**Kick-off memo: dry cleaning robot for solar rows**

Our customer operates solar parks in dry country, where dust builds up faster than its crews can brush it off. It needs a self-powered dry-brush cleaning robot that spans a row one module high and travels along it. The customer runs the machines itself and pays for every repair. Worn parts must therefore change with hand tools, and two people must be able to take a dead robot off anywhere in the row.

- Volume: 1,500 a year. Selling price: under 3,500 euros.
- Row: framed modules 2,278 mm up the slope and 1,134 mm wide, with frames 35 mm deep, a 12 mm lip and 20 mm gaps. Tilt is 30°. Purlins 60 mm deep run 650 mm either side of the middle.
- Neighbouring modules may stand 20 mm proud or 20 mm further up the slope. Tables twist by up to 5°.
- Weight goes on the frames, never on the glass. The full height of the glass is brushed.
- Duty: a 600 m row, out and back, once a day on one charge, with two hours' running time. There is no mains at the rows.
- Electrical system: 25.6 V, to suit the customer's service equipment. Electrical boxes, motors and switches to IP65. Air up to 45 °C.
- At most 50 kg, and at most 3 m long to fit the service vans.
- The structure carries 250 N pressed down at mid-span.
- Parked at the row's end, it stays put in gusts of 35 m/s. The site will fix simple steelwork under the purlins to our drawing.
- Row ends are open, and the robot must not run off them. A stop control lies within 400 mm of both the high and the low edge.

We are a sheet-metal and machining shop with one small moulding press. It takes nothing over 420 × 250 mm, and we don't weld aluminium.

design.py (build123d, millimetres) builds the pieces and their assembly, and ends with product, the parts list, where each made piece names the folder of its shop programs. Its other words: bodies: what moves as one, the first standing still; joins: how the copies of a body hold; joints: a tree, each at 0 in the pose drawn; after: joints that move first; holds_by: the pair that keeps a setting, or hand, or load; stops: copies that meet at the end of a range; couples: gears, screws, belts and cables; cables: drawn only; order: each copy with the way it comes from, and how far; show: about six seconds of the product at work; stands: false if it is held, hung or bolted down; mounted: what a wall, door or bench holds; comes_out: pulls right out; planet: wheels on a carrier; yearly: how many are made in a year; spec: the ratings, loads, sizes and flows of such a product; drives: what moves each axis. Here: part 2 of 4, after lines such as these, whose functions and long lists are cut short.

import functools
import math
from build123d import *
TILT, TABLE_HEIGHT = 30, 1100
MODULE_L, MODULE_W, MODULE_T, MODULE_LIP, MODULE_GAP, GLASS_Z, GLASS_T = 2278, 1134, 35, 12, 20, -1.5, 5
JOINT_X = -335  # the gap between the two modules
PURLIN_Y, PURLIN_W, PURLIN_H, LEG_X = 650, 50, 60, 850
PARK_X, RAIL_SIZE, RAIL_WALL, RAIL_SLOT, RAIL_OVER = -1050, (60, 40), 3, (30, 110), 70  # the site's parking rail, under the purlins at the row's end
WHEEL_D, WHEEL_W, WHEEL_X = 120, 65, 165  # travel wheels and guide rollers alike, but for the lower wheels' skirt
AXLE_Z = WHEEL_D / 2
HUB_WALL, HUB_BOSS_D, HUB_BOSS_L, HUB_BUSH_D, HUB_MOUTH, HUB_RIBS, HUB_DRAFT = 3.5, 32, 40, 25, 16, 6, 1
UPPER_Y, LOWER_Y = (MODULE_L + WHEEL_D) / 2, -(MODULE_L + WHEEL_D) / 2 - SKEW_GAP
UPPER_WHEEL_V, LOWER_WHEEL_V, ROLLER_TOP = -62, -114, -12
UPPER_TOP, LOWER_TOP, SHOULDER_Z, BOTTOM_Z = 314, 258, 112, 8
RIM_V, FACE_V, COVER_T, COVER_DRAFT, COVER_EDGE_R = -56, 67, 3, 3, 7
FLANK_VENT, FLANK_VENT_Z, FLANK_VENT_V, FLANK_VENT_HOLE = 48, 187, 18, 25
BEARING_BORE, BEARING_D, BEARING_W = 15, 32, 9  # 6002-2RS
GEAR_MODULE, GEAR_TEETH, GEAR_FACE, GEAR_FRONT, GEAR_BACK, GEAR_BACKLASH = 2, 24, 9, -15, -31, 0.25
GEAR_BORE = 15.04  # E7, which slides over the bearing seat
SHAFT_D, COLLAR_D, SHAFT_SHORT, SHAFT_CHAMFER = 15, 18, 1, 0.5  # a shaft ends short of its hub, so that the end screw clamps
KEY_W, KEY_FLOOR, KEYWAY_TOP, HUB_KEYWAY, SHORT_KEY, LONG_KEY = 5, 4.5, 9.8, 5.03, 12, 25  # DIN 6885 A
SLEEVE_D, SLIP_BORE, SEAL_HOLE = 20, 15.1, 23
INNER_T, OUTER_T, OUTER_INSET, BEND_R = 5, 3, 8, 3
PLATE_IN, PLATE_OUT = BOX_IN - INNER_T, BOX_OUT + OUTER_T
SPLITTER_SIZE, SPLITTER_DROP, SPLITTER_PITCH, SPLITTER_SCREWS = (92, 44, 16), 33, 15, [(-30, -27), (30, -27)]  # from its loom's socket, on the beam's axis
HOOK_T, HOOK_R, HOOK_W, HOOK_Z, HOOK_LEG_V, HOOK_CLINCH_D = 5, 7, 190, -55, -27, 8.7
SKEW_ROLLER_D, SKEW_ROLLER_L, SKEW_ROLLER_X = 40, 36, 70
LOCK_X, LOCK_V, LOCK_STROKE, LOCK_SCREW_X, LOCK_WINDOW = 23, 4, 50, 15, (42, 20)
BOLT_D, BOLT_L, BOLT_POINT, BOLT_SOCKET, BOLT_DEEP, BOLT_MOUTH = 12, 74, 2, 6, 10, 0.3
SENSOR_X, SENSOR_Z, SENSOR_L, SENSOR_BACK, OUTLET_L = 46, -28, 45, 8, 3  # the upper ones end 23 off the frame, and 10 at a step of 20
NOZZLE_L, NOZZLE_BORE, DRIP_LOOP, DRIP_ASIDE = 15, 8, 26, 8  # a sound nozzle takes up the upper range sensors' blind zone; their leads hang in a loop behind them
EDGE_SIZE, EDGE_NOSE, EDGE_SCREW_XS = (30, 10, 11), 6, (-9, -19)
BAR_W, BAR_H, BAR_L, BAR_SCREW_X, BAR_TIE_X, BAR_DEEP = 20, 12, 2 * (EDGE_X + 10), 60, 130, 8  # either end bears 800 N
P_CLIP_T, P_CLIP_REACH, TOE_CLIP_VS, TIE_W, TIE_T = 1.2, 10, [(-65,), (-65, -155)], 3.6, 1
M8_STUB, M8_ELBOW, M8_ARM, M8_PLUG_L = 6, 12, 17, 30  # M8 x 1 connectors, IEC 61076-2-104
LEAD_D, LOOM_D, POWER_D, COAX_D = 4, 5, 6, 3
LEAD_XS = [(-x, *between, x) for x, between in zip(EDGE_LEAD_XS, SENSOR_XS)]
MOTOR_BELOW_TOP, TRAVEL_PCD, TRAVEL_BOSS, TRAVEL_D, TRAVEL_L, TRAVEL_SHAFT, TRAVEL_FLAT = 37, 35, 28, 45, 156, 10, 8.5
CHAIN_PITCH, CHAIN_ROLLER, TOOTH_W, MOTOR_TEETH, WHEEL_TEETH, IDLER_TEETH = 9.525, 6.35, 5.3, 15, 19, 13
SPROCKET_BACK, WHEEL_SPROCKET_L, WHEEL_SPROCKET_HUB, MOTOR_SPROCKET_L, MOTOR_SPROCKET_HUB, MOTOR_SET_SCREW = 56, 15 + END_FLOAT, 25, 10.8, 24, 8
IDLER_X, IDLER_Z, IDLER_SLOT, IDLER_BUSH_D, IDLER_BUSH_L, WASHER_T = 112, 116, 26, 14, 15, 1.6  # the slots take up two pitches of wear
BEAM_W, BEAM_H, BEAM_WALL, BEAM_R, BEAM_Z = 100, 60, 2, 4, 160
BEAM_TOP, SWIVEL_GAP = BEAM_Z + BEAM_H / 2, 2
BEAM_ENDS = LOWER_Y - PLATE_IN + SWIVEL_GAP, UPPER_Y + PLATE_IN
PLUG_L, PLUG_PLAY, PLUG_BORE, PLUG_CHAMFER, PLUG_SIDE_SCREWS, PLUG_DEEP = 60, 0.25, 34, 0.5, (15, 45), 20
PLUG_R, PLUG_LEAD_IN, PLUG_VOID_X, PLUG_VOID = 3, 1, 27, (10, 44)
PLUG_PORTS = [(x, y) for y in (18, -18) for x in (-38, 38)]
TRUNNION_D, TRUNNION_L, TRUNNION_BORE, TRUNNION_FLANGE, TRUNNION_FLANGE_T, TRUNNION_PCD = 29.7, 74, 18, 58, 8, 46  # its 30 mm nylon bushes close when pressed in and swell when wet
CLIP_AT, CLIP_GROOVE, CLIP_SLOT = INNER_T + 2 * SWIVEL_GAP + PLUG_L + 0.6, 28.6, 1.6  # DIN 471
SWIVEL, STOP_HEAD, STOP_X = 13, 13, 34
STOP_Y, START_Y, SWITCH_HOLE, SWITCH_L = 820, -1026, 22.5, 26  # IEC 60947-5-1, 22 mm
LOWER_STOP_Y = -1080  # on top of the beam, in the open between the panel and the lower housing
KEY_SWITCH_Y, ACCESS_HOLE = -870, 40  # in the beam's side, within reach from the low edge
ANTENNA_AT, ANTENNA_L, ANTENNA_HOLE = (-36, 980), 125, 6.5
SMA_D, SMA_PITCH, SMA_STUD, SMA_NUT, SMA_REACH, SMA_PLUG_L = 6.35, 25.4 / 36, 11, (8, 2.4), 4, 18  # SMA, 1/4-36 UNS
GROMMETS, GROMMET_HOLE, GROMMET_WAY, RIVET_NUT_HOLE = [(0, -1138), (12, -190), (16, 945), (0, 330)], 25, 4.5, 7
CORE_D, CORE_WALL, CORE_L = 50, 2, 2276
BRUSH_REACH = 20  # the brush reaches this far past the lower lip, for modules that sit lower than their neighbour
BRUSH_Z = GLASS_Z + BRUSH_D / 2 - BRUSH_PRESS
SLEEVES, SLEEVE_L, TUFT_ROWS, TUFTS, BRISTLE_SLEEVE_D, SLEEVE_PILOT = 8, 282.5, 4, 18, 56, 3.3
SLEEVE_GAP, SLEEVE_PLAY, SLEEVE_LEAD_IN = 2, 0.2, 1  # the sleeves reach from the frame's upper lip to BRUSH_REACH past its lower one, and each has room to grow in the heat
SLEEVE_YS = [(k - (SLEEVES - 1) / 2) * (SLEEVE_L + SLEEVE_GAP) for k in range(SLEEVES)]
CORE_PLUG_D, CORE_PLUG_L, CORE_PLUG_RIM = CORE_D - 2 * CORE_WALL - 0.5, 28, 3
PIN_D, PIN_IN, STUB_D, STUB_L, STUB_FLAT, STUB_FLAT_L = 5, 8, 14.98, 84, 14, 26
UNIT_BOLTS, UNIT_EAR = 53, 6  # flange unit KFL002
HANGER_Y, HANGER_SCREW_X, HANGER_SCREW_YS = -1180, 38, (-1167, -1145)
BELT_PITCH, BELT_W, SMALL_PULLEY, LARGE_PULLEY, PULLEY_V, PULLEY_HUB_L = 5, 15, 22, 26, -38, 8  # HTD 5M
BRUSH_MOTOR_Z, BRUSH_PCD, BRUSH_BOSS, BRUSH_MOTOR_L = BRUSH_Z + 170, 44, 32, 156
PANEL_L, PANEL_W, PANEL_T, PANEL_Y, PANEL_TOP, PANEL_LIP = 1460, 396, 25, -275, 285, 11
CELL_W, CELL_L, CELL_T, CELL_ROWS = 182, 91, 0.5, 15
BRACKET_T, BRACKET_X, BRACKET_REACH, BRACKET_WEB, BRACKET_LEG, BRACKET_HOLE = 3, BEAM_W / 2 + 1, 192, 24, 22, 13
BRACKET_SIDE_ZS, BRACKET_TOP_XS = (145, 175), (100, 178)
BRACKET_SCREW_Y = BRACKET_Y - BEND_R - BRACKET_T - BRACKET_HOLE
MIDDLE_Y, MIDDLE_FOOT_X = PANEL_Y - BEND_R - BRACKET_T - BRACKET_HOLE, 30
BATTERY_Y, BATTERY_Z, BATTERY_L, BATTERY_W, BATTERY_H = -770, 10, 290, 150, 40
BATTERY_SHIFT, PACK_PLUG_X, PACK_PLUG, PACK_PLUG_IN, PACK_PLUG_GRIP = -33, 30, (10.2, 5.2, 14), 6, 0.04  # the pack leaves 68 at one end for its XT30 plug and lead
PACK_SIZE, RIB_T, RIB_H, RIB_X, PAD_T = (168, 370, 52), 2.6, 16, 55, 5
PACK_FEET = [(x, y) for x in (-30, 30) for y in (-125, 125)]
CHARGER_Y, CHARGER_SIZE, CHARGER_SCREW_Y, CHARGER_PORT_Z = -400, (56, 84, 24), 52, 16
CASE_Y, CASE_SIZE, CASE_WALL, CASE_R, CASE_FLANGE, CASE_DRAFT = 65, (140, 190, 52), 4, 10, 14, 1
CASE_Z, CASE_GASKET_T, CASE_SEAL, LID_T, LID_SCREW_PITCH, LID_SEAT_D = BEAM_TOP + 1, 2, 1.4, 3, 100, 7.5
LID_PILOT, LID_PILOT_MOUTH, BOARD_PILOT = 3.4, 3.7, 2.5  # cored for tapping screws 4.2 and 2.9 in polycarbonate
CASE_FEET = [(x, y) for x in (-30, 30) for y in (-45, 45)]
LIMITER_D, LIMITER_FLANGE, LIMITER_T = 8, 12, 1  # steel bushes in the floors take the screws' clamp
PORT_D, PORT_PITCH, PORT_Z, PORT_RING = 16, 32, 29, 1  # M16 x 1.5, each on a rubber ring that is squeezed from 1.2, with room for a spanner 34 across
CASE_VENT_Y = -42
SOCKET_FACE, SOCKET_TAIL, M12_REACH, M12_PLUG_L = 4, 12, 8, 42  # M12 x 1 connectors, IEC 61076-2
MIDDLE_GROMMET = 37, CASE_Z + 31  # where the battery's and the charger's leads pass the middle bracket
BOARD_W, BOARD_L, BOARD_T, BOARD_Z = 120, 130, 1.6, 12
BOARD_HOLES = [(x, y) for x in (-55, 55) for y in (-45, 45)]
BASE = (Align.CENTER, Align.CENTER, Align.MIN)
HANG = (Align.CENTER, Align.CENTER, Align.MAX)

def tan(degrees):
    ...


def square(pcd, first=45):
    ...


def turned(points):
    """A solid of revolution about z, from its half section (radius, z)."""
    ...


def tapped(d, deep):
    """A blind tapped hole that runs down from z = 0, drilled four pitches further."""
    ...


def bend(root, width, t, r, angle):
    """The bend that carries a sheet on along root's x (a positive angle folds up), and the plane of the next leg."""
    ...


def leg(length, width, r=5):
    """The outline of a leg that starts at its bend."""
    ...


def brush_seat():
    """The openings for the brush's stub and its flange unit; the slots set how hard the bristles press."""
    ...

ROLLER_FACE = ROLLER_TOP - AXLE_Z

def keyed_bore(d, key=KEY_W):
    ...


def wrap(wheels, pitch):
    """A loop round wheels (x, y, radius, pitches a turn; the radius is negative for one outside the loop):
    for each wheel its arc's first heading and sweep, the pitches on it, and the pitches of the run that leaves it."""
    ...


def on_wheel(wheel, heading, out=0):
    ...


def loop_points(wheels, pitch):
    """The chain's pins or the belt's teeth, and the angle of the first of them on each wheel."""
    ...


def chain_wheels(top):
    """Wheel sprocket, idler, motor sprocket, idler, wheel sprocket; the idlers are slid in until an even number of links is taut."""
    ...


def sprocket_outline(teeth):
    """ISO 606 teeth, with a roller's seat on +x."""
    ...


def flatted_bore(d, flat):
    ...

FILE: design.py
def sprocket(teeth, hub_d, length, bore):
    with BuildPart() as wheel:
        with BuildSketch():
            add(sprocket_outline(teeth))
        extrude(amount=TOOTH_W)
        Cylinder(hub_d / 2, length, align=BASE)
        with BuildSketch():
            add(bore)
        extrude(amount=length, mode=Mode.SUBTRACT)
    return wheel.part


def wheel_sprocket_bore():
    with BuildSketch() as bore:
        add(keyed_bore(SLIP_BORE, KEY_W + 0.05))
        fillet(bore.vertices().group_by(Axis.X)[-1], 0.3)
    return bore.sketch


def motor_sprocket_bore():
    return flatted_bore(TRAVEL_SHAFT + 0.1, TRAVEL_FLAT + 0.1)


def make_wheel_sprocket():
    return sprocket(WHEEL_TEETH, WHEEL_SPROCKET_HUB, WHEEL_SPROCKET_L, wheel_sprocket_bore())


def make_motor_sprocket():
    with BuildPart() as wheel:
        add(sprocket(MOTOR_TEETH, MOTOR_SPROCKET_HUB, MOTOR_SPROCKET_L, motor_sprocket_bore()))
        with BuildSketch(Plane.YZ):
            with Locations((0, MOTOR_SET_SCREW)):
                Circle(1.5)
        extrude(amount=MOTOR_SPROCKET_HUB / 2, mode=Mode.SUBTRACT)
    return wheel.part


def idler_race(play):
    """Where an idler turns on its bush; the balls aren't drawn"""
    r, middle = IDLER_BUSH_D / 2 + play, TOOTH_W / 2
    return [(r, 0), (r, middle - 1 - play), (r + 1.5, middle - 1 - play), (r + 1.5, middle + 1 + play), (r, middle + 1 + play), (r, TOOTH_W)]


def make_idler_sprocket():
    with BuildPart() as wheel:
        with BuildSketch():
            add(sprocket_outline(IDLER_TEETH))
        extrude(amount=TOOTH_W)
        add(turned([(0, 0), *idler_race(0.03), (0, TOOTH_W)]), mode=Mode.SUBTRACT)
    return wheel.part


def make_idler_bush():
    """The bearing's inner ring, which stands on the outer plate and takes the screw's clamp."""
    r, foot = IDLER_BUSH_D / 2, SPROCKET_BACK - PLATE_OUT
    return turned([(3.1, foot - IDLER_BUSH_L), (r, foot - IDLER_BUSH_L), *idler_race(0)[1:-1], (r, foot), (3.1, foot)])


def chain(top):
    pins = loop_points(chain_wheels(top), CHAIN_PITCH)[0]
    links = [Location((p + q) / 2, math.degrees(math.atan2(q.Y - p.Y, q.X - p.X))) for p, q in zip(pins, pins[1:] + pins[:1])]
    with BuildSketch() as plate:
        SlotCenterToCenter(CHAIN_PITCH, 8.2)
    with BuildPart() as inner:
        extrude(plate.sketch, 4.26, both=True)
        Box(2 * CHAIN_PITCH, CHAIN_PITCH, 5.72, mode=Mode.SUBTRACT)
        with GridLocations(CHAIN_PITCH, 0, 2, 1):
            Cylinder(CHAIN_ROLLER / 2, 5.72)
    with BuildPart() as outer:
        extrude(plate.sketch, 1.05)
        with GridLocations(CHAIN_PITCH, 0, 2, 1):
            Cylinder(1.64, 2.4, align=BASE)
    sides = Pos(0, 0, 4.26), Rot(180, 0, 0) * Pos(0, 0, 4.26)
    return Part(Compound([inner.solid().moved(place) for place in links[::2]] + [outer.solid().moved(place * side) for place in links[1::2] for side in sides]).wrapped)


def make_upper_chain():
    return chain(UPPER_TOP)


def make_lower_chain():
    return chain(LOWER_TOP)


BELT_WHEELS = [(0, z, teeth * BELT_PITCH / math.tau, teeth) for z, teeth in ((BRUSH_Z, LARGE_PULLEY), (BRUSH_MOTOR_Z, SMALL_PULLEY))]
BELT_PHASES = loop_points(BELT_WHEELS, BELT_PITCH)[1]
BRUSH_TURN = BELT_PHASES[0] % (360 / LARGE_PULLEY)
BELT_CORD = 0.57  # from the pitch line to the pulley's rim


def make_belt():
    def band(out):
        with BuildSketch() as side:
            with BuildLine():
                arcs = [[on_wheel(wheel, heading + sweep * f, out) for f in (0, 0.5, 1)] for wheel, (heading, sweep, _, _) in zip(BELT_WHEELS, wrap(BELT_WHEELS, BELT_PITCH))]
                for arc, after in zip(arcs, arcs[::-1]):
                    ThreePointArc(*arc)
                    Line(arc[-1], after[0])
            make_face()
        return side.sketch
    with BuildPart() as belt:
        with BuildSketch():
            with Locations(*loop_points(BELT_WHEELS, BELT_PITCH)[0]):
                Circle(1.6)
            add(band(1.2), mode=Mode.INTERSECT)
            add(band(1.2) - band(-BELT_CORD))
        extrude(amount=BELT_W / 2, both=True)
    return belt.part


def pulley(teeth, bore):
    pitch_r, start = teeth * BELT_PITCH / math.tau, PULLEY_HUB_L + 1
    with BuildPart() as wheel:
        with BuildSketch(Plane.XY.offset(start)):
            Circle(pitch_r - BELT_CORD)
            with PolarLocations(pitch_r, teeth):
                Circle(1.75, mode=Mode.SUBTRACT)
        extrude(amount=BELT_W + 2)
        with Locations((0, 0, start - 1), (0, 0, start + BELT_W + 2)):
            Cylinder(pitch_r + 2.5, 1, align=BASE)
        Cylinder(bore / 2 + 7, PULLEY_HUB_L, align=BASE)
        Hole(bore / 2)
        with BuildSketch(Plane.YZ):
            with Locations((0, PULLEY_HUB_L / 2)):
                Circle(2.5)
        extrude(amount=pitch_r, mode=Mode.SUBTRACT)
    return wheel.part


def make_motor_pulley():
    return pulley(SMALL_PULLEY, 12)


def make_brush_pulley():
    return pulley(LARGE_PULLEY, SHAFT_D)


def make_mitre_gear():
    """Straight bevel gear; the pitch cone's apex is the origin."""
    r, m = GEAR_MODULE * GEAR_TEETH / 2, GEAR_MODULE
    cone, pressure = r * math.sqrt(2), math.radians(20)
    small = 1 - GEAR_FACE / cone

    def point(height, side=0):
        roll = math.acos(min(cone * math.cos(pressure) / (cone + height), 1))
        half = (math.pi * m / 2 - GEAR_BACKLASH) / 2 / cone + math.tan(pressure) - pressure - math.tan(roll) + roll
        return Vector(r + height / math.sqrt(2), side * half * (cone + height), -r + height / math.sqrt(2))

    with BuildPart(mode=Mode.PRIVATE) as tooth:
        corners = [point(h, 1) for h in (-1.6 * m, -0.8 * m, 0, 0.5 * m, m)] + [point(h, -1) for h in (m, 0.5 * m, 0, -0.8 * m, -1.6 * m)]
        loft([Face(Wire.make_polygon([p * k for p in corners])) for k in (0.995, small + 0.005)], ruled=True)
    root, back = point(-1.25 * m), point(-2.4 * m)
    with BuildPart() as gear:
        add(turned([(0, GEAR_FRONT), (11, GEAR_FRONT), (11, back.Z * small), (back.X * small, back.Z * small), (root.X * small, root.Z * small), (root.X, root.Z), (back.X, back.Z), (15, back.Z), (15, GEAR_BACK), (0, GEAR_BACK)]))
        with PolarLocations(0, GEAR_TEETH):
            add(tooth.part)
        with BuildSketch():
            add(keyed_bore(GEAR_BORE))
        extrude(amount=GEAR_BACK, mode=Mode.SUBTRACT)
        with Locations(Pos(0, 0, GEAR_FRONT), Pos(0, 0, GEAR_BACK) * Rot(180, 0, 0)):
            CounterSinkHole(GEAR_BORE / 2, HUB_MOUTH / 2, 1, counter_sink_angle=90)
    return gear.part


# Beam, swivel and brackets

def side_seats(y, z, x=BEAM_W / 2):
    """A place on each side of the beam, with z pointing away from it."""
    return [Pos(side * x, y, z) * Rot(0, side * 90, 0) for side in (-1, 1)]


def plug_screws(end):
    return [seat for d in PLUG_SIDE_SCREWS for seat in side_seats(BEAM_ENDS[end] + (-d if end else d), BEAM_Z)]


BRACKET_SEATS = [seat for way in (-1, 1) for z in BRACKET_SIDE_ZS for seat in side_seats(PANEL_Y + way * BRACKET_SCREW_Y, z)]
CASE_SEATS = [Pos(x, middle + y, BEAM_TOP) for middle, feet in ((CASE_Y, CASE_FEET), (BATTERY_Y, PACK_FEET)) for x, y in feet]
CHARGER_SEATS = [Pos(0, CHARGER_Y + way * CHARGER_SCREW_Y, BEAM_TOP) for way in (-1, 1)]
HANGER_SEATS = [Pos(side * HANGER_SCREW_X, y, BEAM_TOP - BEAM_H) * Rot(180, 0, 0) for y in HANGER_SCREW_YS for side in (-1, 1)]
MIDDLE_SEATS = [Pos(side * MIDDLE_FOOT_X, MIDDLE_Y - BEND_R - BRACKET_HOLE, BEAM_TOP) for side in (-1, 1)]
RIVET_NUT_SEATS = BRACKET_SEATS + CASE_SEATS + CHARGER_SEATS + HANGER_SEATS + MIDDLE_SEATS
KEY_SEATS = side_seats(KEY_SWITCH_Y, BEAM_Z)
SWITCH_SEATS = [Pos(0, STOP_Y, BEAM_TOP), Pos(0, LOWER_STOP_Y, BEAM_TOP), KEY_SEATS[0], Pos(0, START_Y, BEAM_TOP)]
ACCESS_SEATS = [Pos(x, y, BEAM_TOP - BEAM_H) * Rot(180, 0, 0) for x, y in ((0, STOP_Y), (0, LOWER_STOP_Y), (0, START_Y), (-24, ANTENNA_AT[1]))]  # for the switches' nuts and plugs
ACCESS_SEATS += [KEY_SEATS[1]]
GROMMET_SEATS = [Pos(x, y, BEAM_TOP) for x, y in GROMMETS]
BEAM_HOLES = [(9, plug_screws(0) + plug_screws(1)), (RIVET_NUT_HOLE, RIVET_NUT_SEATS), (SWITCH_HOLE, SWITCH_SEATS), (ACCESS_HOLE, ACCESS_SEATS),
              (GROMMET_HOLE, GROMMET_SEATS), (ANTENNA_HOLE, [Pos(*ANTENNA_AT, BEAM_TOP)])]


def make_beam():
    with BuildPart() as beam:
        with BuildSketch(Plane.XZ.offset(-BEAM_ENDS[1])):
            with Locations((0, BEAM_Z)):
                RectangleRounded(BEAM_W, BEAM_H, BEAM_R)
                RectangleRounded(BEAM_W - 2 * BEAM_WALL, BEAM_H - 2 * BEAM_WALL, BEAM_R - BEAM_WALL, mode=Mode.SUBTRACT)
        extrude(amount=BEAM_ENDS[1] - BEAM_ENDS[0])
        for d, seats in BEAM_HOLES:
            with Locations(*seats):
                Hole(d / 2, 2 * BEAM_WALL)
    return beam.part


PLUG_W, PLUG_H = BEAM_W - 2 * (BEAM_WALL + PLUG_PLAY), BEAM_H - 2 * (BEAM_WALL + PLUG_PLAY)
PLUG_SIDE_SEATS = [seat for d in PLUG_SIDE_SCREWS for seat in side_seats(0, -d, PLUG_W / 2)]


def plug_profile(bore):
    with BuildSketch() as profile:
        RectangleRounded(PLUG_W, PLUG_H, PLUG_R)
        Circle(bore / 2, mode=Mode.SUBTRACT)
        with Locations((-PLUG_VOID_X, 0), (PLUG_VOID_X, 0)):
            RectangleRounded(*PLUG_VOID, 3, mode=Mode.SUBTRACT)
    return profile.sketch


def make_beam_plug():
    """z = 0 lies flush with the beam's end."""
    with BuildPart() as plug:
        with BuildSketch():
            add(plug_profile(PLUG_BORE))
        extrude(amount=-PLUG_L)
        chamfer(plug.faces().sort_by(Axis.Z)[0].outer_wire().edges(), PLUG_LEAD_IN)
        with Locations(Pos(), Pos(0, 0, -PLUG_L) * Rot(180, 0, 0)):
            CounterSinkHole(PLUG_BORE / 2, PLUG_BORE / 2 + PLUG_CHAMFER, counter_sink_angle=90)
        with Locations(*PLUG_PORTS):
            add(tapped(8, PLUG_DEEP), mode=Mode.SUBTRACT)
        with Locations(*PLUG_SIDE_SEATS):
            Hole(4, PLUG_W / 2 - PLUG_VOID_X)
    return plug.part


def trunnion_section():
    r, groove, flange = TRUNNION_D / 2, CLIP_GROOVE / 2, TRUNNION_FLANGE / 2
    return [(TRUNNION_BORE / 2, TRUNNION_L), (r - 1, TRUNNION_L), (r, TRUNNION_L - 1), (r, CLIP_AT + CLIP_SLOT), (groove, CLIP_AT + CLIP_SLOT), (groove, CLIP_AT), (r, CLIP_AT),
            (r, 0), (flange, 0), (flange, -TRUNNION_FLANGE_T), (TRUNNION_BORE / 2, -TRUNNION_FLANGE_T)]


def make_trunnion():
    with BuildPart() as pin:
        add(turned(trunnion_section()))
        with Locations(*square(TRUNNION_PCD)):
            Hole(2.5, TRUNNION_FLANGE_T)  # M5
    return pin.part


def make_brush_hanger():
    """Upright, z = 0 being its outboard face; the flange lies on four rivet nuts under the beam."""
    bottom, fold = BRUSH_Z - 26, BEAM_TOP - BEAM_H - 1 - OUTER_T - BEND_R
    corner, flange = bend(Plane((0, fold, 0), (0, 1, 0), (0, 0, 1)), BEAM_W, OUTER_T, BEND_R, 90)
    reaches = [y - HANGER_Y - BEND_R for y in HANGER_SCREW_YS]
    with BuildPart() as hanger:
        with BuildSketch() as web:
            with Locations((0, bottom)):
                Rectangle(BEAM_W, fold - bottom, align=(Align.CENTER, Align.MIN))
            fillet(web.vertices().group_by(Axis.Y)[0], 15)
            add(brush_seat(), mode=Mode.SUBTRACT)
        extrude(amount=OUTER_T)
        add(corner)
        with BuildSketch(flange):
            add(leg(reaches[-1] + 10, BEAM_W))
            with Locations(*[(reach, side * HANGER_SCREW_X) for reach in reaches for side in (-1, 1)]):
                Circle(2.9, mode=Mode.SUBTRACT)
        extrude(amount=OUTER_T)
    return hanger.part


def make_left_bracket():
    """Upright, z = 0 being the face toward the panel's end."""
    reach, top = BEND_R + BRACKET_T, PANEL_TOP - PANEL_T
    x0, x1, z0, z1, arm = BRACKET_X + reach, BRACKET_X + BRACKET_WEB, BEAM_Z - 25, top - reach, BRACKET_TOP_XS[0] - 14
    side_bend, side = bend(Plane((x0, BEAM_Z, 0), (-1, 0, 0), (0, 0, 1)), 50, BRACKET_T, BEND_R, 90)
    top_bend, shelf = bend(Plane(((arm + BRACKET_REACH) / 2, z1, 0), (0, 1, 0), (0, 0, 1)), BRACKET_REACH - arm, BRACKET_T, BEND_R, 90)
    with BuildPart() as bracket:
        with BuildSketch() as web:
            Polygon((x0, z0), (x1, z0), (x1, top - BRACKET_WEB), (BRACKET_REACH, top - BRACKET_WEB + 4), (BRACKET_REACH, z1), (x0, z1), align=None)
            fillet([v for v in web.vertices() if v.X > x0 + 1 and v.Y < z1 - 1], 8)
        extrude(amount=BRACKET_T)
        add([side_bend, top_bend])
        for plane, width, holes in ((side, 50, [z - BEAM_Z for z in BRACKET_SIDE_ZS]), (shelf, BRACKET_REACH - arm, [shelf.origin.X - x for x in BRACKET_TOP_XS])):
            with BuildSketch(plane):
                add(leg(BRACKET_LEG, width))
                with Locations(*[(BRACKET_HOLE, across) for across in holes]):
                    Circle(2.9, mode=Mode.SUBTRACT)
            extrude(amount=BRACKET_T)
    return bracket.part


def make_right_bracket():
    with BuildPart() as bracket:
        add(mirror(make_left_bracket(), Plane.YZ, mode=Mode.PRIVATE))
    return bracket.part


def make_middle_bracket():
    """Halves the panel's span. Upright, z = 0 being its downhill face; the foot folds downhill and the shelf uphill"""
    reach = BEND_R + BRACKET_T
    z0, z1 = CASE_Z + reach, PANEL_TOP - PANEL_T - reach
    half = [(BEAM_W / 2, z0), (BEAM_W / 2, z0 + 10), (BRACKET_REACH, z1 - 14), (BRACKET_REACH, z1)]
    with BuildPart() as bracket:
        with BuildSketch() as web:
            Polygon(*half, *[(-x, z) for x, z in reversed(half)], align=None)
            fillet([v for v in web.vertices() if z0 + 1 < v.Y < z1 - 1], 8)
            with Locations(MIDDLE_GROMMET):
                Circle(GROMMET_HOLE / 2, mode=Mode.SUBTRACT)
        extrude(amount=BRACKET_T)
        for z, way, width, x in ((z0, -1, BEAM_W, MIDDLE_FOOT_X), (z1, 1, 2 * BRACKET_REACH, BRACKET_TOP_XS[1])):
            corner, flange = bend(Plane((0, z, 0), (0, way, 0), (0, 0, 1)), width, BRACKET_T, BEND_R, way * 90)
            add(corner)
            with BuildSketch(flange):
                add(leg(BRACKET_LEG, width))
                with Locations((BRACKET_HOLE, -x), (BRACKET_HOLE, x)):
                    Circle(2.9, mode=Mode.SUBTRACT)
            extrude(amount=BRACKET_T)
    return bracket.part


# Brush

def make_brush_core():
    with BuildPart() as core:
        Cylinder(CORE_D / 2, CORE_L)
        Hole(CORE_D / 2 - CORE_WALL)
        with BuildSketch(Plane.XZ):
            with Locations((0, PIN_IN - CORE_L / 2), (0, CORE_L / 2 - PIN_IN)):
                Circle(PIN_D / 2)
        extrude(amount=CORE_D, both=True, mode=Mode.SUBTRACT)
        with BuildSketch(Plane.YZ):  # pilots for the sleeves' screws
            with Locations(*[(0, y) for y in SLEEVE_YS]):
                Circle(SLEEVE_PILOT / 2)
        extrude(amount=CORE_D, mode=Mode.SUBTRACT)
    return core.part


def core_plug_section():
    r, rim = CORE_PLUG_D / 2, CORE_D / 2
    return [(SLIP_BORE / 2, -CORE_PLUG_L), (r - 1, -CORE_PLUG_L), (r, 1 - CORE_PLUG_L), (r, 0), (rim, 0), (rim, CORE_PLUG_RIM), (SLIP_BORE / 2, CORE_PLUG_RIM)]


def make_core_plug():
    """z = 0 is the core's end."""
    with BuildPart() as plug:
        add(turned(core_plug_section()))
        with Locations(Pos(0, 0, -PIN_IN) * Rot(90, 0, 0)):
            Hole(PIN_D / 2)
    return plug.part


def plain_stub(length):
    with BuildPart() as stub:
        with Locations((0, 0, -CORE_PLUG_L)):
            Cylinder(STUB_D / 2, length, align=BASE)
        chamfer(stub.edges().filter_by(GeomType.CIRCLE), SHAFT_CHAMFER)
        with Locations(Pos(0, 0, -PIN_IN) * Rot(90, 0, 0)):
            Hole(PIN_D / 2)
    return stub.part


def make_brush_stub():
    """The upper one, with a flat for the pulley's set screw."""
    with BuildPart() as stub:
        add(plain_stub(STUB_L))
        with Locations((STUB_FLAT, 0, STUB_L - CORE_PLUG_L)):
            Box(SHAFT_D, SHAFT_D, STUB_FLAT_L, align=HANG, mode=Mode.SUBTRACT)
    return stub.part


def make_lower_brush_stub():
    """Shorter, so that the brush has room to slide out downhill."""
    return plain_stub(STUB_L - BRUSH_REACH)


def make_bristle_sleeve():
    """Four helical rows of tufts, which carry on from sleeve to sleeve so that the brush runs evenly."""
    root, bore = BRISTLE_SLEEVE_D / 2 - 1, CORE_D / 2 + SLEEVE_PLAY
    with BuildPart() as brush:
        Cylinder(BRISTLE_SLEEVE_D / 2, SLEEVE_L)
        steps = [(k + 0.5) / TUFTS - 0.5 for k in range(TUFTS)]
        with Locations(*[Rot(0, 0, 360 * (row + 0.5) / TUFT_ROWS + 180 * f) * Pos(root, 0, f * SLEEVE_L) * Rot(0, 90, 0) for row in range(TUFT_ROWS) for f in steps]):
            Cone(3, 7.4, BRUSH_Z - 0.6 - root, align=BASE)  # all tufts are drawn as short as the frame's lip bends them
        with Locations(Pos(0, 0, SLEEVE_L / 2), Pos(0, 0, -SLEEVE_L / 2) * Rot(180, 0, 0)):
            CounterSinkHole(bore, bore + SLEEVE_LEAD_IN, counter_sink_angle=90)
        with BuildSketch(Plane.YZ):
            Circle(2.25)
        extrude(amount=BRISTLE_SLEEVE_D, mode=Mode.SUBTRACT)
        with BuildSketch(Plane.YZ.offset(BRISTLE_SLEEVE_D / 2 - 0.5)):
            Circle(4.5)
        extrude(amount=1, mode=Mode.SUBTRACT)
    return brush.part


def make_flange_unit():
    with BuildPart() as housing:
        with BuildSketch():
            with BuildLine():
                CenterArc((0, 0), 21, 0, 360)
                for side in (-1, 1):
                    CenterArc((side * UNIT_BOLTS / 2, 0), 7, 0, 360)
            make_hull()
            with Locations((-UNIT_BOLTS / 2, 0), (UNIT_BOLTS / 2, 0)):
                Circle(3.5, mode=Mode.SUBTRACT)
        extrude(amount=UNIT_EAR)
        Cylinder(19.5, 13, align=BASE)
        add(turned([(0, 0), (11.05, 0), (11.05, 3.95), (13.05, 3.95), (13.05, 10.05), (11.05, 10.05), (11.05, 13), (0, 13)]), mode=Mode.SUBTRACT)
    return housing.part


def make_flange_unit_ring():
    with BuildPart() as ring:
        add(turned([(SHAFT_D / 2, 1), (11, 1), (11, 4), (13, 4), (13, 10), (11, 10), (11, 20), (SHAFT_D / 2, 20)]))
        with Locations(Pos(0, 11, 16.5) * Rot(-90, 0, 0)):
            Hole(2, 5)
    return ring.part


# Battery box and control box

def case_flange(size):
    with BuildSketch() as flange:
        RectangleRounded(size[0] + 2 * CASE_FLANGE, size[1] + 2 * CASE_FLANGE, CASE_R + 4)
    return flange.sketch


def case_mouth(size):
    with BuildSketch() as mouth:
        RectangleRounded(size[0] - 2 * CASE_WALL, size[1] - 2 * CASE_WALL, CASE_R - CASE_WALL)
    return mouth.sketch


def lid_screws(size):
    w, length, _ = size
    spans = round(length / LID_SCREW_PITCH)
    sides = [(side * (w + CASE_FLANGE) / 2, (k / spans - 0.5) * (length - 2 * CASE_R)) for side in (-1, 1) for k in range(spans + 1)]
    return sides + [(0, way * (length + CASE_FLANGE) / 2) for way in (-1, 1)]


def port_seats(size, way, steps):
    """Seats in a box's uphill (1) or downhill (-1) wall, so many pitches from its middle."""
    _, length, h = size
    return [Pos(step * PORT_PITCH, way * (length / 2 - (h - PORT_Z) * tan(CASE_DRAFT)), PORT_Z) * Rot(-way * (90 + CASE_DRAFT), 0, 0) for step in steps]


PORT_STEPS = -1.5, -0.5, 0.5, 1.5  # the lid's middle boss hangs between two ports
CASE_VENT_SEAT = Pos((CASE_SIZE[2] - PORT_Z) * tan(CASE_DRAFT) - CASE_SIZE[0] / 2, CASE_VENT_Y, PORT_Z) * Rot(0, -90 - CASE_DRAFT, 0)
CASE_PORT_SEATS = port_seats(CASE_SIZE, -1, PORT_STEPS) + [CASE_VENT_SEAT] + port_seats(CASE_SIZE, 1, PORT_STEPS)
PACK_PORT_SEATS = port_seats(PACK_SIZE, 1, (PORT_STEPS[0], PORT_STEPS[-1]))


def case_body(size):
    """A box as if it were solid."""
    w, length, h = size
    with BuildPart() as body:
        with BuildSketch(Plane.XY.offset(h)):
            RectangleRounded(w, length, CASE_R)
        extrude(amount=-h, taper=CASE_DRAFT)
        fillet(body.edges().group_by(Axis.Z)[0], CASE_WALL + 1.5)
        with BuildSketch(Plane.XY.offset(h)):
            add(case_flange(size))
        extrude(amount=-CASE_WALL, taper=CASE_DRAFT)
        with Locations(*[(x, y, h - CASE_WALL) for x, y in lid_screws(size)]):
            Cone(4.1, 4.25, 6, align=HANG)
        with Locations(*[(x, y, h) for x, y in lid_screws(size)]):  # the lid is screwed down on these, with its gasket squeezed 30%
            Cone(LID_SEAT_D / 2, LID_SEAT_D / 2 - 0.1, CASE_SEAL, align=BASE)
    return body.part


def case_shell(size, feet):
    h = size[2]
    with BuildPart() as room:
        with BuildSketch(Plane.XY.offset(h)):
            add(case_mouth(size))
        extrude(amount=CASE_WALL - h, taper=CASE_DRAFT)
        fillet(room.edges().group_by(Axis.Z)[0], 1.5)
    with BuildPart() as case:
        add(case_body(size))
        add(room.part, mode=Mode.SUBTRACT)
        with Locations(*[(x, y, h + CASE_SEAL) for x, y in lid_screws(size)]):
            Cone(LID_PILOT / 2, LID_PILOT_MOUTH / 2, CASE_SEAL + CASE_WALL + 6, align=HANG, mode=Mode.SUBTRACT)
        with Locations(*[(x, y, CASE_WALL) for x, y in feet]):
            Hole(LIMITER_D / 2 + 0.05, CASE_WALL)
    return case.part


def control_box_moulding():
    with BuildPart() as case:
        add(case_shell(CASE_SIZE, CASE_FEET))
        with Locations(*[(x, y, CASE_WALL) for x, y in BOARD_HOLES]):
            Cone(3.4, 3.2, BOARD_Z - CASE_WALL, align=BASE)
        fillet(case.edges(Select.LAST).group_by(Axis.Z)[0].filter_by(GeomType.CIRCLE), 1)
        with Locations(*[(x, y, BOARD_Z) for x, y in BOARD_HOLES]):
            Hole(BOARD_PILOT / 2, BOARD_Z - CASE_WALL + 1)
    return case.part


def battery_box_moulding():
    """Ribs cradle the pack above the screw heads."""
    w, length, _ = PACK_SIZE
    with BuildPart() as cradle:
        with BuildSketch(Plane.XY.offset(CASE_WALL)):
            with Locations((0, BATTERY_SHIFT)):
                with GridLocations(0, BATTERY_L / 4, 1, 4):
                    Rectangle(w - 2 * CASE_WALL, RIB_T)
            with GridLocations(2 * RIB_X, 0, 2, 1):
                Rectangle(RIB_T, length - 2 * CASE_WALL)
        extrude(amount=RIB_H, taper=CASE_DRAFT)
        with BuildSketch(Plane.XY.offset(BATTERY_Z)):
            with Locations((0, BATTERY_SHIFT)):
                Rectangle(BATTERY_W + 0.6, BATTERY_L + 0.6)
        extrude(amount=RIB_H, taper=-CASE_DRAFT, mode=Mode.SUBTRACT)
    with BuildPart() as case:
        add(case_shell(PACK_SIZE, PACK_FEET))
        add(cradle.part)
    return case.part


def tapped_case(moulding, seats):
    with BuildPart() as case:
        add(moulding)
        with Locations(*seats):
            Hole(PORT_D / 2, 2 * CASE_WALL)  # M16 x 1.5
    return case.part


def make_control_box():
    return tapped_case(control_box_moulding(), CASE_PORT_SEATS)


def make_battery_box():
    return tapped_case(battery_box_moulding(), PACK_PORT_SEATS)


def case_lid(size, t, ring=False):
    with BuildPart() as lid:
        with BuildSketch():
            add(case_flange(size))
            if ring:
                add(case_mouth(size), mode=Mode.SUBTRACT)
            with Locations(*lid_screws(size)):
                Circle(LID_SEAT_D / 2 + 0.25 if ring else 2.5, mode=Mode.SUBTRACT)
        extrude(amount=t)
    return lid.part


def make_box_lid():
    return case_lid(CASE_SIZE, LID_T)


def make_battery_lid():
    return case_lid(PACK_SIZE, LID_T)


def make_box_gasket():
    return case_lid(CASE_SIZE, CASE_GASKET_T, ring=True)


def make_battery_gasket():
    return case_lid(PACK_SIZE, CASE_GASKET_T, ring=True)


def make_battery_pad():
    """Glued under the lid, it presses the pack into its cradle."""
    with BuildPart() as pad:
        with BuildSketch():
            RectangleRounded(BATTERY_W - 20, BATTERY_L - 40, 8)
        extrude(amount=PAD_T)
    return pad.part


def make_controller_board():
    with BuildPart() as board:
        with BuildSketch():
            Rectangle(BOARD_W, BOARD_L)
            with Locations(*BOARD_HOLES):
                Circle(1.6, mode=Mode.SUBTRACT)
        extrude(amount=BOARD_T)
    return board.part


# Bought units

def gear_motor(d, gear, length, boss, boss_h, holes, thread, shaft_d):
    """Planetary gearbox, motor and sealed rear cap; z = 0 is the flange, and the shaft points up."""
    r, can = d / 2, d / 2 - 0.6
    with BuildPart() as motor:
        add(turned([(0, boss_h), (boss / 2, boss_h), (boss / 2, 0), (r - 0.4, 0), (r, -0.4), (r, -gear), (can, -gear), (can, 14 - length), (can - 0.6, 14 - length), (can - 0.6, -length), (0, -length)]))
        fillet(motor.edges().group_by(Axis.Z)[0], 6)
        with Locations((0, 0, -length)):
            Cylinder(5, 4, align=HANG)  # cable outlet
        with Locations(*holes):
            Hole(thread / 2, 2 * thread)
        with Locations((0, 0, boss_h)):
            Hole(shaft_d / 2 + 0.05, boss_h + 10)
    return motor.part


def motor_shaft(d, length, flat, cut):
    with BuildPart() as rod:
        with Locations((0, 0, length)):
            Cylinder(d / 2, length + 10, align=HANG)
        chamfer(rod.edges().group_by(Axis.Z)[-1], 0.4)
        with Locations((flat, 0, length)):
            Box(d, d, cut, align=HANG, mode=Mode.SUBTRACT)
    return rod.part


def make_travel_motor():
    return gear_motor(TRAVEL_D, 50, TRAVEL_L, TRAVEL_BOSS, 2.5, square(TRAVEL_PCD), 4, TRAVEL_SHAFT)


def make_travel_motor_shaft():
    return motor_shaft(TRAVEL_SHAFT, 22, TRAVEL_FLAT, 16)


def make_brush_motor():
    return gear_motor(56, 50, BRUSH_MOTOR_L, BRUSH_BOSS, 4, square(BRUSH_PCD, 0), 5, 12)


def make_brush_motor_shaft():
    return motor_shaft(12, 32, 11, 25)

def make_panel_frame():
    """z = 0 is the panel's top; the lower flange has ten M5 inserts."""
    with BuildPart() as frame:
        Box(PANEL_W, PANEL_L, PANEL_T, align=HANG)
        chamfer(frame.edges().group_by(Axis.Z)[-1], 0.8)
        for inset, z, depth in ((PANEL_LIP, 0, 8), (2, -1.5, 4), (2, -7, PANEL_T - 9), (30, 2 - PANEL_T, 2)):
            with Locations((0, 0, z)):
                Box(PANEL_W - 2 * inset, PANEL_L - 2 * inset, depth, align=HANG, mode=Mode.SUBTRACT)
        with Locations(*[(x, y, -PANEL_T) for x, y in PANEL_SCREWS]):
            Cylinder(4.5, 10, align=BASE)
            Hole(2.5, 10)
    return frame.part


PANEL_SCREWS = [(side * x, way * BRACKET_SCREW_Y) for way in (-1, 1) for side in (-1, 1) for x in BRACKET_TOP_XS] + [(side * BRACKET_TOP_XS[1], 0) for side in (-1, 1)]


def make_panel_laminate():
    with BuildPart() as laminate:
        with Locations((0, 0, -1.5)):
            Box(PANEL_W - 7, PANEL_L - 7, 4, align=HANG)
    return laminate.part


def make_panel_cells():
    with BuildPart() as cells:
        with BuildSketch(Plane.XY.offset(-1.5)) as field:
            with GridLocations(CELL_W + 4, CELL_L + 3, 2, CELL_ROWS):
                Rectangle(CELL_W, CELL_L)
            chamfer([v for v in field.vertices() if (v.Y - CELL_L / 2 + 1) % (CELL_L + 3) < 2], 5)
        extrude(amount=CELL_T)
    return cells.part


def block(w, length, h, r):
    with BuildPart() as body:
        Box(w, length, h, align=BASE)
        fillet(body.edges().filter_by(Axis.Y), r)
    return body.part


def make_junction_box():
    return block(60, 70, 16, 2)


PACK_SOCKET = Pos(PACK_PLUG_X, BATTERY_L / 2 - PACK_PLUG_IN, BATTERY_H / 2) * Rot(-90, 0, 0)
CHARGER_SOCKET = Pos(0, -CHARGER_SIZE[1] / 2, CHARGER_PORT_Z) * Rot(90, 0, 0)
SPLITTER_SOCKET = Pos(0, 0, SPLITTER_SIZE[2])


def make_pack_plug():
    """Its two split pins grip in the pack's socket; the grip is drawn on its shell"""
    return block(*PACK_PLUG, 0.5)


def make_battery():
    with BuildPart() as pack:
        Box(BATTERY_W, BATTERY_L, BATTERY_H, align=BASE)
        fillet(pack.edges(), 4)
        with Locations(PACK_SOCKET):
            add(block(PACK_PLUG[0], PACK_PLUG[1] - PACK_PLUG_GRIP, PACK_PLUG[2], 0.5), mode=Mode.SUBTRACT)
    return pack.part


def make_charger():
    with BuildPart() as charger:
        add(block(*CHARGER_SIZE, 2))
        Box(30, 2 * CHARGER_SCREW_Y + 14, 3, align=BASE)
        with Locations((0, -CHARGER_SCREW_Y), (0, CHARGER_SCREW_Y)):
            Hole(2.75)
        with Locations(CHARGER_SOCKET):
            Hole(6, M12_REACH + 1)
    return charger.part


def splitter_ports(e):
    """In the distributor's underside: one for each sensor of that end, and one for its lock."""
    count = len(LEAD_XS[e]) + 1
    return [Pos((k - (count - 1) / 2) * SPLITTER_PITCH, -SPLITTER_DROP, SPLITTER_SIZE[2] / 2) * Rot(90, 0, 0) for k in range(count)]


def splitter(e):
    with BuildPart() as box:
        with Locations((0, SPLITTER_SIZE[1] / 2 - SPLITTER_DROP)):
            add(block(*SPLITTER_SIZE, 2))
        with Locations(*SPLITTER_SCREWS):
            Hole(2, 10)
        with Locations(SPLITTER_SOCKET):
            Hole(6, M12_REACH + 1)
        with Locations(*splitter_ports(e)):
            Hole(4, M8_STUB + 0.5)
    return box.part


def make_sensor(back=0):
    return turned([(0, back - OUTLET_L), (3.5, back - OUTLET_L), (3.5, back), (6, back), (6, SENSOR_L - 1), (5, SENSOR_L - 1), (5, SENSOR_L), (0, SENSOR_L)])


def make_upper_range_sensor():
    """Longer by its sound nozzle, at whose floor the transducer lies."""
    with BuildPart() as body:
        add(make_sensor(-NOZZLE_L))
        with Locations((0, 0, SENSOR_L)):
            Hole(NOZZLE_BORE / 2, NOZZLE_L)
    return body.part


def make_edge_sensor():
    """It looks along z, and its lead leaves toward -x."""
    with BuildPart() as body:
        with Locations((EDGE_NOSE - EDGE_SIZE[0] / 2, 0)):
            Box(*EDGE_SIZE)
        fillet(body.edges().filter_by(Axis.Y), 1)
        with Locations((0, 0, EDGE_SIZE[2] / 2)):
            Cylinder(4, 0.5, align=BASE)
        with Locations(Pos(EDGE_NOSE - EDGE_SIZE[0], 0) * Rot(0, -90, 0)):
            Cylinder(3, OUTLET_L, align=BASE)
        with Locations(*[Pos(x, 0) * Rot(90, 0, 0) for x in EDGE_SCREW_XS]):
            Hole(1.7)
    return body.part


def make_m8_plug():
    """Straight, and moulded on its lead; z = 0 lies on the socket's face."""
    return turned([(0, -M8_STUB), (4, -M8_STUB), (4, 0), (5, 0), (5, 7), (4.5, 7), (4.5, 22), (3, M8_PLUG_L), (0, M8_PLUG_L)])


def make_tee_plug():
    """Moulded on its loom, which runs along y. Its ring is drawn as one with it"""
    with BuildPart() as plug:
        add(turned([(4, 0), (5.5, 0), (5.5, M8_STUB), (5, M8_STUB), (5, M8_ELBOW + 5), (0, M8_ELBOW + 5), (0, M8_STUB + 0.5), (4, M8_STUB + 0.5)]))
        with Locations(Pos(0, 0, M8_ELBOW) * Rot(90, 0, 0)):
            Cylinder(4, 2 * M8_ARM)
    return plug.part


def make_coax_plug():
    """Crimped on the coax; z = 0 is its mouth."""
    with BuildPart() as plug:
        with BuildSketch():
            RegularPolygon(SMA_NUT[0] / 2, 6, major_radius=False)
        extrude(amount=2 * SMA_REACH)
        Cylinder(2.5, SMA_PLUG_L, align=BASE)
        Hole(SMA_D / 2, SMA_REACH + 0.5)
    return plug.part


def make_cable_tie():
    """Drawn shut round the sensor bar and the lead at its side; the origin is the bar's."""
    lead = BAR_W / 2 + LEAD_D, BAR_H - P_CLIP_T - LEAD_D / 2
    with BuildSketch(Plane.YZ) as inside:
        Polygon((-BAR_W / 2, 0), (BAR_W / 2, 0), (lead[0], lead[1] - 1), (lead[0], lead[1] + 1), (BAR_W / 2 + 1, BAR_H), (-BAR_W / 2, BAR_H), align=None)
    with BuildPart() as tie:
        with BuildSketch(Plane.YZ):
            add(inside.sketch_local)
            offset(amount=TIE_T)
            with Locations((-BAR_W / 2, BAR_H / 2)):
                Rectangle(9, 5)
            add(inside.sketch_local, mode=Mode.SUBTRACT)
        extrude(amount=TIE_W / 2, both=True)
    return tie.part


def make_flank_vent():
    """z = 0 lies on the cover. The air ways and the filter under its hood aren't drawn"""
    r = FLANK_VENT_HOLE / 2
    with BuildPart() as hood:
        with BuildSketch():
            RectangleRounded(FLANK_VENT, FLANK_VENT, 5)
        extrude(amount=4)
        chamfer(hood.edges().group_by(Axis.Z)[-1], 1.5)
        add(turned([(r - 1, 0), (r, 0), (r, -COVER_T), (r + 0.4, -COVER_T), (r - 0.4, -COVER_T - 2.5), (r - 1, -COVER_T - 2.5)]))
        with PolarLocations(r, 6):
            Box(4, 5, 2 * COVER_T, align=HANG, mode=Mode.SUBTRACT)
    return hood.part


def make_skew_stud():
    """z = 0 lies on the hook's toe; the roller's two ball bearings aren't drawn"""
    top = ROLLER_TOP - HOOK_Z
    with BuildPart() as stud:
        add(turned([(0, -16), (3.2, -16), (4, -15.2), (4, 0), (6, 0), (6, top - 8), (7.5, top - 8), (7.5, top - 4), (6, top - 4), (6, top), (0, top)]))
        with BuildSketch():
            RegularPolygon(8.5, 6, major_radius=False)
        extrude(amount=top - SKEW_ROLLER_L - 1)
    return stud.part


def make_skew_roller():
    r, top = SKEW_ROLLER_D / 2, ROLLER_TOP - HOOK_Z
    with BuildPart() as roller:
        add(turned([(6.03, top - SKEW_ROLLER_L), (r, top - SKEW_ROLLER_L), (r, top), (6.03, top), (6.03, top - 3.97), (7.53, top - 3.97), (7.53, top - 8.03), (6.03, top - 8.03)]))
        fillet(roller.edges().filter_by(GeomType.CIRCLE).group_by(SortBy.RADIUS)[-1], 3)
    return roller.part


def make_p_clip():
    """Drawn shut round its lead, which runs along y"""
    r = LEAD_D / 2 + P_CLIP_T
    with BuildPart() as clip:
        with BuildSketch(Plane.XZ):
            Rectangle(P_CLIP_REACH + 5, 2 * P_CLIP_T, align=(Align.MIN, Align.MIN))
            with Locations((0, r)):
                Circle(r)
                Circle(LEAD_D / 2, mode=Mode.SUBTRACT)
        extrude(amount=5, both=True)
        with Locations((P_CLIP_REACH, 0)):
            Hole(2.2)
    return clip.part


def switch_body(top):
    """A sealed 22 mm switch with an M8 connector at its back; top is its half section above the panel."""
    return turned([(0, -SWITCH_L - M8_STUB), (4, -SWITCH_L - M8_STUB), (4, -SWITCH_L), (10, -SWITCH_L), (10, -14), (11, -14), (11, 0), *top])


def make_stop_button():
    return switch_body([(14.75, 0), (14.75, 10), (13.75, 11), (0, 11)])


def make_stop_head():
    with BuildPart() as head:
        add(turned([(0, 11), (9, 11), (9, 18), (20, 18), (20, 34), (0, 34)]))
        fillet(head.edges().group_by(Axis.Z)[-1], 9)
    return head.part


def make_key_switch():
    with BuildPart() as switch:
        add(switch_body([(14.5, 0), (14.5, 9), (13, 11), (8, 11), (8, 18), (0, 18)]))
        with Locations((0, 0, 18)):
            Box(2, 9, 6, align=HANG, mode=Mode.SUBTRACT)
    return switch.part


def make_start_button():
    return switch_body([(14, 0), (14, 1.5), (12, 3), (9.5, 3), (9.5, 1), (8.5, 1), (8.5, 3), (0, 3.5)])


def make_antenna():
    with BuildPart() as whip:
        add(turned([(0, -SMA_STUD), (SMA_D / 2, -SMA_STUD), (SMA_D / 2, 0), (7, 0), (7, 22), (5.5, 26), (4, ANTENNA_L), (0, ANTENNA_L)]))
        fillet(whip.edges().group_by(Axis.Z)[-1], 3)
    return whip.part


def port_body(tail, top):
    """A hexagon on an M16 thread, which is screwed into a box's wall; top is the half section above the hexagon."""
    r = PORT_D / 2
    with BuildPart() as body:
        add(turned([(0, -tail), (r, -tail), (r, SOCKET_FACE), *top]))
        with BuildSketch():
            RegularPolygon(r + 2, 6, major_radius=False)
        extrude(amount=SOCKET_FACE)
    return body.part


def make_socket():
    """Potted, with a short lead to its plug inside the box. The contacts and their coding aren't drawn"""
    with BuildPart() as socket:
        add(port_body(SOCKET_TAIL, [(0, SOCKET_FACE)]))
        with Locations((0, 0, SOCKET_FACE)):
            Hole(6, M12_REACH + 1)
    return socket.part


def make_m12_plug():
    """Moulded on its lead; z = 0 lies on the socket's face."""
    return turned([(0, -M12_REACH), (6, -M12_REACH), (6, 0), (7.5, 0), (7.5, 10), (7, 10), (7, 30), (4.5, M12_PLUG_L), (0, M12_PLUG_L)])


def make_vent():
    return port_body(8, [(PORT_D / 2, 7), (0, 7.5)])


def make_limiter():
    """z = 0 is the box's underside. It is glued in, which seals it."""
    r, flange = LIMITER_D / 2, LIMITER_FLANGE / 2
    return turned([(2.7, 0), (r, 0), (r, CASE_WALL), (flange, CASE_WALL), (flange, CASE_WALL + LIMITER_T), (2.7, CASE_WALL + LIMITER_T)])


ONE_WAY, TWO_WAYS = [(0, 0)], [(-GROMMET_WAY, 0), (GROMMET_WAY, 0)]
FOUR_WAYS = [(x, y) for y in (-GROMMET_WAY, GROMMET_WAY) for x in (-GROMMET_WAY, GROMMET_WAY)]


def grommet(hole, wall, ways, leads):
    """Split, so that it closes on leads that have their plugs on."""
    r = hole / 2
    with BuildPart() as bush:
        add(turned([(0, 2), (r + 1, 2), (r + 2, 0), (r, 0), (r, -wall), (r + 0.9, -wall), (r - 0.5, -wall - 2), (0, -wall - 2)]))
        for place, d in zip(ways, leads):
            with Locations(place):
                Hole(d / 2)
    return bush.part


def make_trunnion_bung():
    """Split, like the grommets; drawn free, a little into the bore."""
    r = TRUNNION_BORE / 2
    return turned([(LOOM_D / 2, 2), (r + 2, 2), (r + 2, 0), (r + 0.3, 0), (r + 0.3, -8), (r - 0.7, -10), (LOOM_D / 2, -10)])


def make_blanking_grommet():
    r = ACCESS_HOLE / 2
    return turned([(0, 2), (r + 2, 2), (r + 3, 0), (r, 0), (r, -BEAM_WALL), (r + 2, -BEAM_WALL), (r, -BEAM_WALL - 2), (r - 2, -BEAM_WALL - 2), (r - 2, 0), (0, 0)])


def make_v_ring():
    # It is stretched onto its sleeve, and its lip is pressed back to z = 0; drawn a little into both
    r = SLEEVE_D / 2 - 0.3
    return turned([(r, 1.6), (r + 3.2, -0.8), (r + 4.2, -0.8), (r + 4.2, 0.2), (r + 1.8, 2.6), (r + 4.2, 2.6), (r + 3.6, 6), (r, 6)])


def make_bonded_seal_lip():
    """Drawn free: it stands 0.15 proud of its steel ring on both sides."""
    return turned([(2.85, 0.3), (3.05, -0.15), (3.3, -0.15), (3.7, 0), (3.7, 1), (3.3, 1.15), (3.05, 1.15), (2.85, 0.7)])


def make_bearing_inner():
    r = BEARING_BORE / 2
    return turned([(r, 0.3), (r + 0.3, 0), (10.2, 0), (10.2, 3), (11.5, 3), (11.5, 6), (10.2, 6), (10.2, BEARING_W), (r + 0.3, BEARING_W), (r, BEARING_W - 0.3)])


def make_bearing_outer():
    r, w = BEARING_D / 2, BEARING_W
    return turned([(10.23, 0.5), (13.5, 0.5), (13.5, 0), (r - 0.3, 0), (r, 0.3), (r, w - 0.3), (r - 0.3, w), (13.5, w), (13.5, w - 0.5), (10.23, w - 0.5), (10.23, 6.03), (11.53, 6.03), (11.53, 2.97), (10.23, 2.97)])


def make_swivel_bush():
    return turned([(15, 2), (21, 2), (21, 0), (17.04, 0), (17.04, -23), (16.5, -24), (15, -24)])


def make_circlip():
    with BuildPart() as clip:
        with BuildSketch():
            with Locations((0, 0.6)):
                Circle(17.2)
            with Locations((0, -16.8)):
                RectangleRounded(12, 5, 1.5)
            Circle(CLIP_GROOVE / 2, mode=Mode.SUBTRACT)
            Rectangle(4, 25, align=(Align.CENTER, Align.MAX), mode=Mode.SUBTRACT)
            with Locations((-4, -17), (4, -17)):
                Circle(1, mode=Mode.SUBTRACT)
        extrude(amount=1.5)
    return clip.part


def make_rivet_nut():
    return turned([(2.8, 1), (5, 1), (5, 0), (3.5, 0), (3.5, -12), (2.5, -12), (2.5, -6.5), (2.8, -6.5)])


def ring(bore, d, length):
    return turned([(bore / 2, 0), (d / 2, 0), (d / 2, length), (bore / 2, length)])


def key(length):
    with BuildPart() as bar:
        with BuildSketch(Plane.YZ.offset(KEY_FLOOR)):
            SlotOverall(length, KEY_W, rotation=90)
        extrude(amount=KEY_W)
    return bar.part


def screw(d, length, head, socket, deep):
    """head: its half section, from the rim of the bearing face to the axis."""
    with BuildPart() as bolt:
        add(turned([(0, -length), (0.38 * d, -length), (d / 2, 0.12 * d - length), (d / 2, 0), *head]))
        with BuildSketch(Plane.XY.offset(head[-1][1])):
            RegularPolygon(socket / 2, 6, major_radius=False)
        extrude(amount=-deep, mode=Mode.SUBTRACT)
    return bolt.part


def button_screw(d, length):
    dk, socket = {3: (5.7, 2), 4: (7.6, 2.5), 5: (9.5, 3), 6: (10.5, 4), 8: (14, 5)}[d]
    r, k = dk / 2, 0.55 * d
    return screw(d, length, [(r, 0), (r, 0.15 * k), (0.9 * r, 0.42 * k), (0.7 * r, 0.78 * k), (0.62 * socket, k), (0, k)], socket, 0.6 * k)


def make_stop_screw():
    r = STOP_HEAD / 2
    return screw(8, 16, [(r, 0), (r, 7.2), (r - 0.8, 8), (0, 8)], 6, 4.4)


def sunk_screw(d, length):
    with BuildPart() as bolt:
        add(screw(d, length, [(0, 0)], d - 2, 0.38 * d))
        add(turned([(d / 2, -0.62 * d), (1.12 * d, 0), (d / 2, 0)]))
    return bolt.part


def set_screw(d, length):
    return screw(d, length, [(0, 0)], d / 2, 0.4 * length)


def tapping_screw(d, length):
    r, k = 0.95 * d, 0.8 * d
    with BuildPart() as bolt:
        add(turned([(0, -length), (0.1 * d, -length), (d / 2, 0.8 * d - length), (d / 2, 0), (r, 0), (r, 0.55 * k), (0.65 * r, k), (0, k)]))
        with Locations(Pos(0, 0, k), Pos(0, 0, k) * Rot(0, 0, 90)):
            Box(d, 0.22 * d, 0.55 * k, align=HANG, mode=Mode.SUBTRACT)
    return bolt.part


def nut(d, flats, height, insert=0):
    with BuildPart() as hexagon:
        with BuildSketch():
            RegularPolygon(flats / 2, 6, major_radius=False)
        extrude(amount=height)
        if insert:
            Cylinder(0.47 * flats, insert, align=BASE)
        Hole(d / 2)
    return hexagon.part


def clinch_nut(d, shank, body, height):
    return turned([(d / 2, -0.9), (shank / 2, -0.9), (shank / 2, 0), (body / 2, 0), (body / 2, height), (d / 2, height)])


def pin(d, length):
    return turned([(0, 0), (0.4 * d, 0), (d / 2, 0.1 * d), (d / 2, length - 0.1 * d), (0.4 * d, length), (0, length)])


# The solar table that the robot works on

ROBOT = Pos(0, 0, TABLE_HEIGHT) * Rot(TILT, 0, 0)
MODULE_XS = [JOINT_X + side * (MODULE_W + MODULE_GAP) / 2 for side in (-1, 1)]


def make_module_frame():
    with BuildPart() as frame:
        Box(MODULE_W, MODULE_L, MODULE_T, align=HANG)
        Box(MODULE_W - 2 * MODULE_LIP, MODULE_L - 2 * MODULE_LIP, MODULE_T, align=HANG, mode=Mode.SUBTRACT)
        with Locations((0, 0, GLASS_Z - CELL_T)):
            Box(MODULE_W - 6, MODULE_L - 6, GLASS_T, align=HANG, mode=Mode.SUBTRACT)
    return frame.part


def make_module_glass():
    with BuildPart() as glass:
        with Locations((0, 0, GLASS_Z - CELL_T)):
            Box(MODULE_W - 10, MODULE_L - 10, GLASS_T, align=HANG)
    return glass.part


def make_module_cells():
    """Two fields of 6 x 12 half cells, drawn in pairs."""
    with BuildPart() as cells:
        with BuildSketch(Plane.XY.offset(GLASS_Z)):
            with GridLocations(0, MODULE_L / 2 - MODULE_LIP + 4, 1, 2):
                with GridLocations(CELL_W + 2, 2 * CELL_L + 3, 6, 6):
                    Rectangle(CELL_W, 2 * CELL_L + 1)
        extrude(amount=-CELL_T)
    return cells.part


def make_table():
    with BuildPart() as table:
        for y in (-PURLIN_Y, PURLIN_Y):
            with Locations(ROBOT * Pos(JOINT_X, y, -MODULE_T)):
                Box(2 * MODULE_W + MODULE_GAP, PURLIN_W, PURLIN_H, align=HANG)
            head = (ROBOT * Pos(JOINT_X, y, -MODULE_T - PURLIN_H / 2)).position
            with Locations((JOINT_X - LEG_X, head.Y), (JOINT_X + LEG_X, head.Y)):
                Box(PURLIN_W, 40, head.Z, align=BASE)
    return table.part


def make_parking_rail():
    """z = 0 lies under the purlins. The slots take the locks' bolts wherever the robot floats up the slope."""
    with BuildPart() as rail:
        with BuildSketch(Plane.XZ.offset(-UPPER_Y - RAIL_OVER)):
            with Locations((0, -RAIL_SIZE[1] / 2)):
                RectangleRounded(*RAIL_SIZE, 2 * RAIL_WALL)
                RectangleRounded(*(side - 2 * RAIL_WALL for side in RAIL_SIZE), RAIL_WALL, mode=Mode.SUBTRACT)
        extrude(amount=UPPER_Y - LOWER_Y + 2 * RAIL_OVER)
        with BuildSketch():
            with Locations((0, UPPER_Y + LOCK_V), (0, LOWER_Y - LOCK_V)):
                RectangleRounded(*RAIL_SLOT, BOLT_D / 2)
        extrude(amount=-RAIL_WALL, mode=Mode.SUBTRACT)
    return rail.part


# Places

def inward(v, x=0, z=0):
    """Upright in an end unit, with z pointing inboard."""
    return Pos(x, v, z) * Rot(90, 0, 0)


def outward(v, x=0, z=0):
    """Upright in an end unit, with z pointing outboard."""
    return Pos(x, v, z) * Rot(-90, 0, 180)


def up(z):
    return Pos(0, 0, z)


def down(z):
    return Pos(0, 0, z) * Rot(180, 0, 0)


UPPER, LOWER = ROBOT * Pos(0, UPPER_Y), ROBOT * Pos(0, LOWER_Y) * Rot(0, 0, 180)
ENDS = [(UPPER, UPPER_TOP), (LOWER, LOWER_TOP)]
PHASES = [loop_points(chain_wheels(top), CHAIN_PITCH)[1] for _, top in ENDS]
TURNS = [phases[k] % (360 / WHEEL_TEETH) for phases in PHASES for k in (0, -1)]  # each sprocket's seats meet its chain's rollers
CORNERS = [end * Pos(x, 0, AXLE_Z) for end, _ in ENDS for x in (-WHEEL_X, WHEEL_X)]
AXLES = [corner * outward(0) * Rot(0, 0, turn) for corner, turn in zip(CORNERS, TURNS)]
GUIDES = [corner * Rot(0, 0, 180 / GEAR_TEETH - turn) for corner, turn in zip(CORNERS, TURNS)]
WHEEL_FACES = [UPPER_WHEEL_V] * 2 + [LOWER_WHEEL_V] * 2
WHEELS = [axle * down(face) for axle, face in zip(AXLES, WHEEL_FACES)]
ROLLERS = [guide * down(ROLLER_FACE) for guide in GUIDES]
GEARED = AXLES[:2] + GUIDES[:2]  # the upper rollers carry the robot down the slope, and are driven
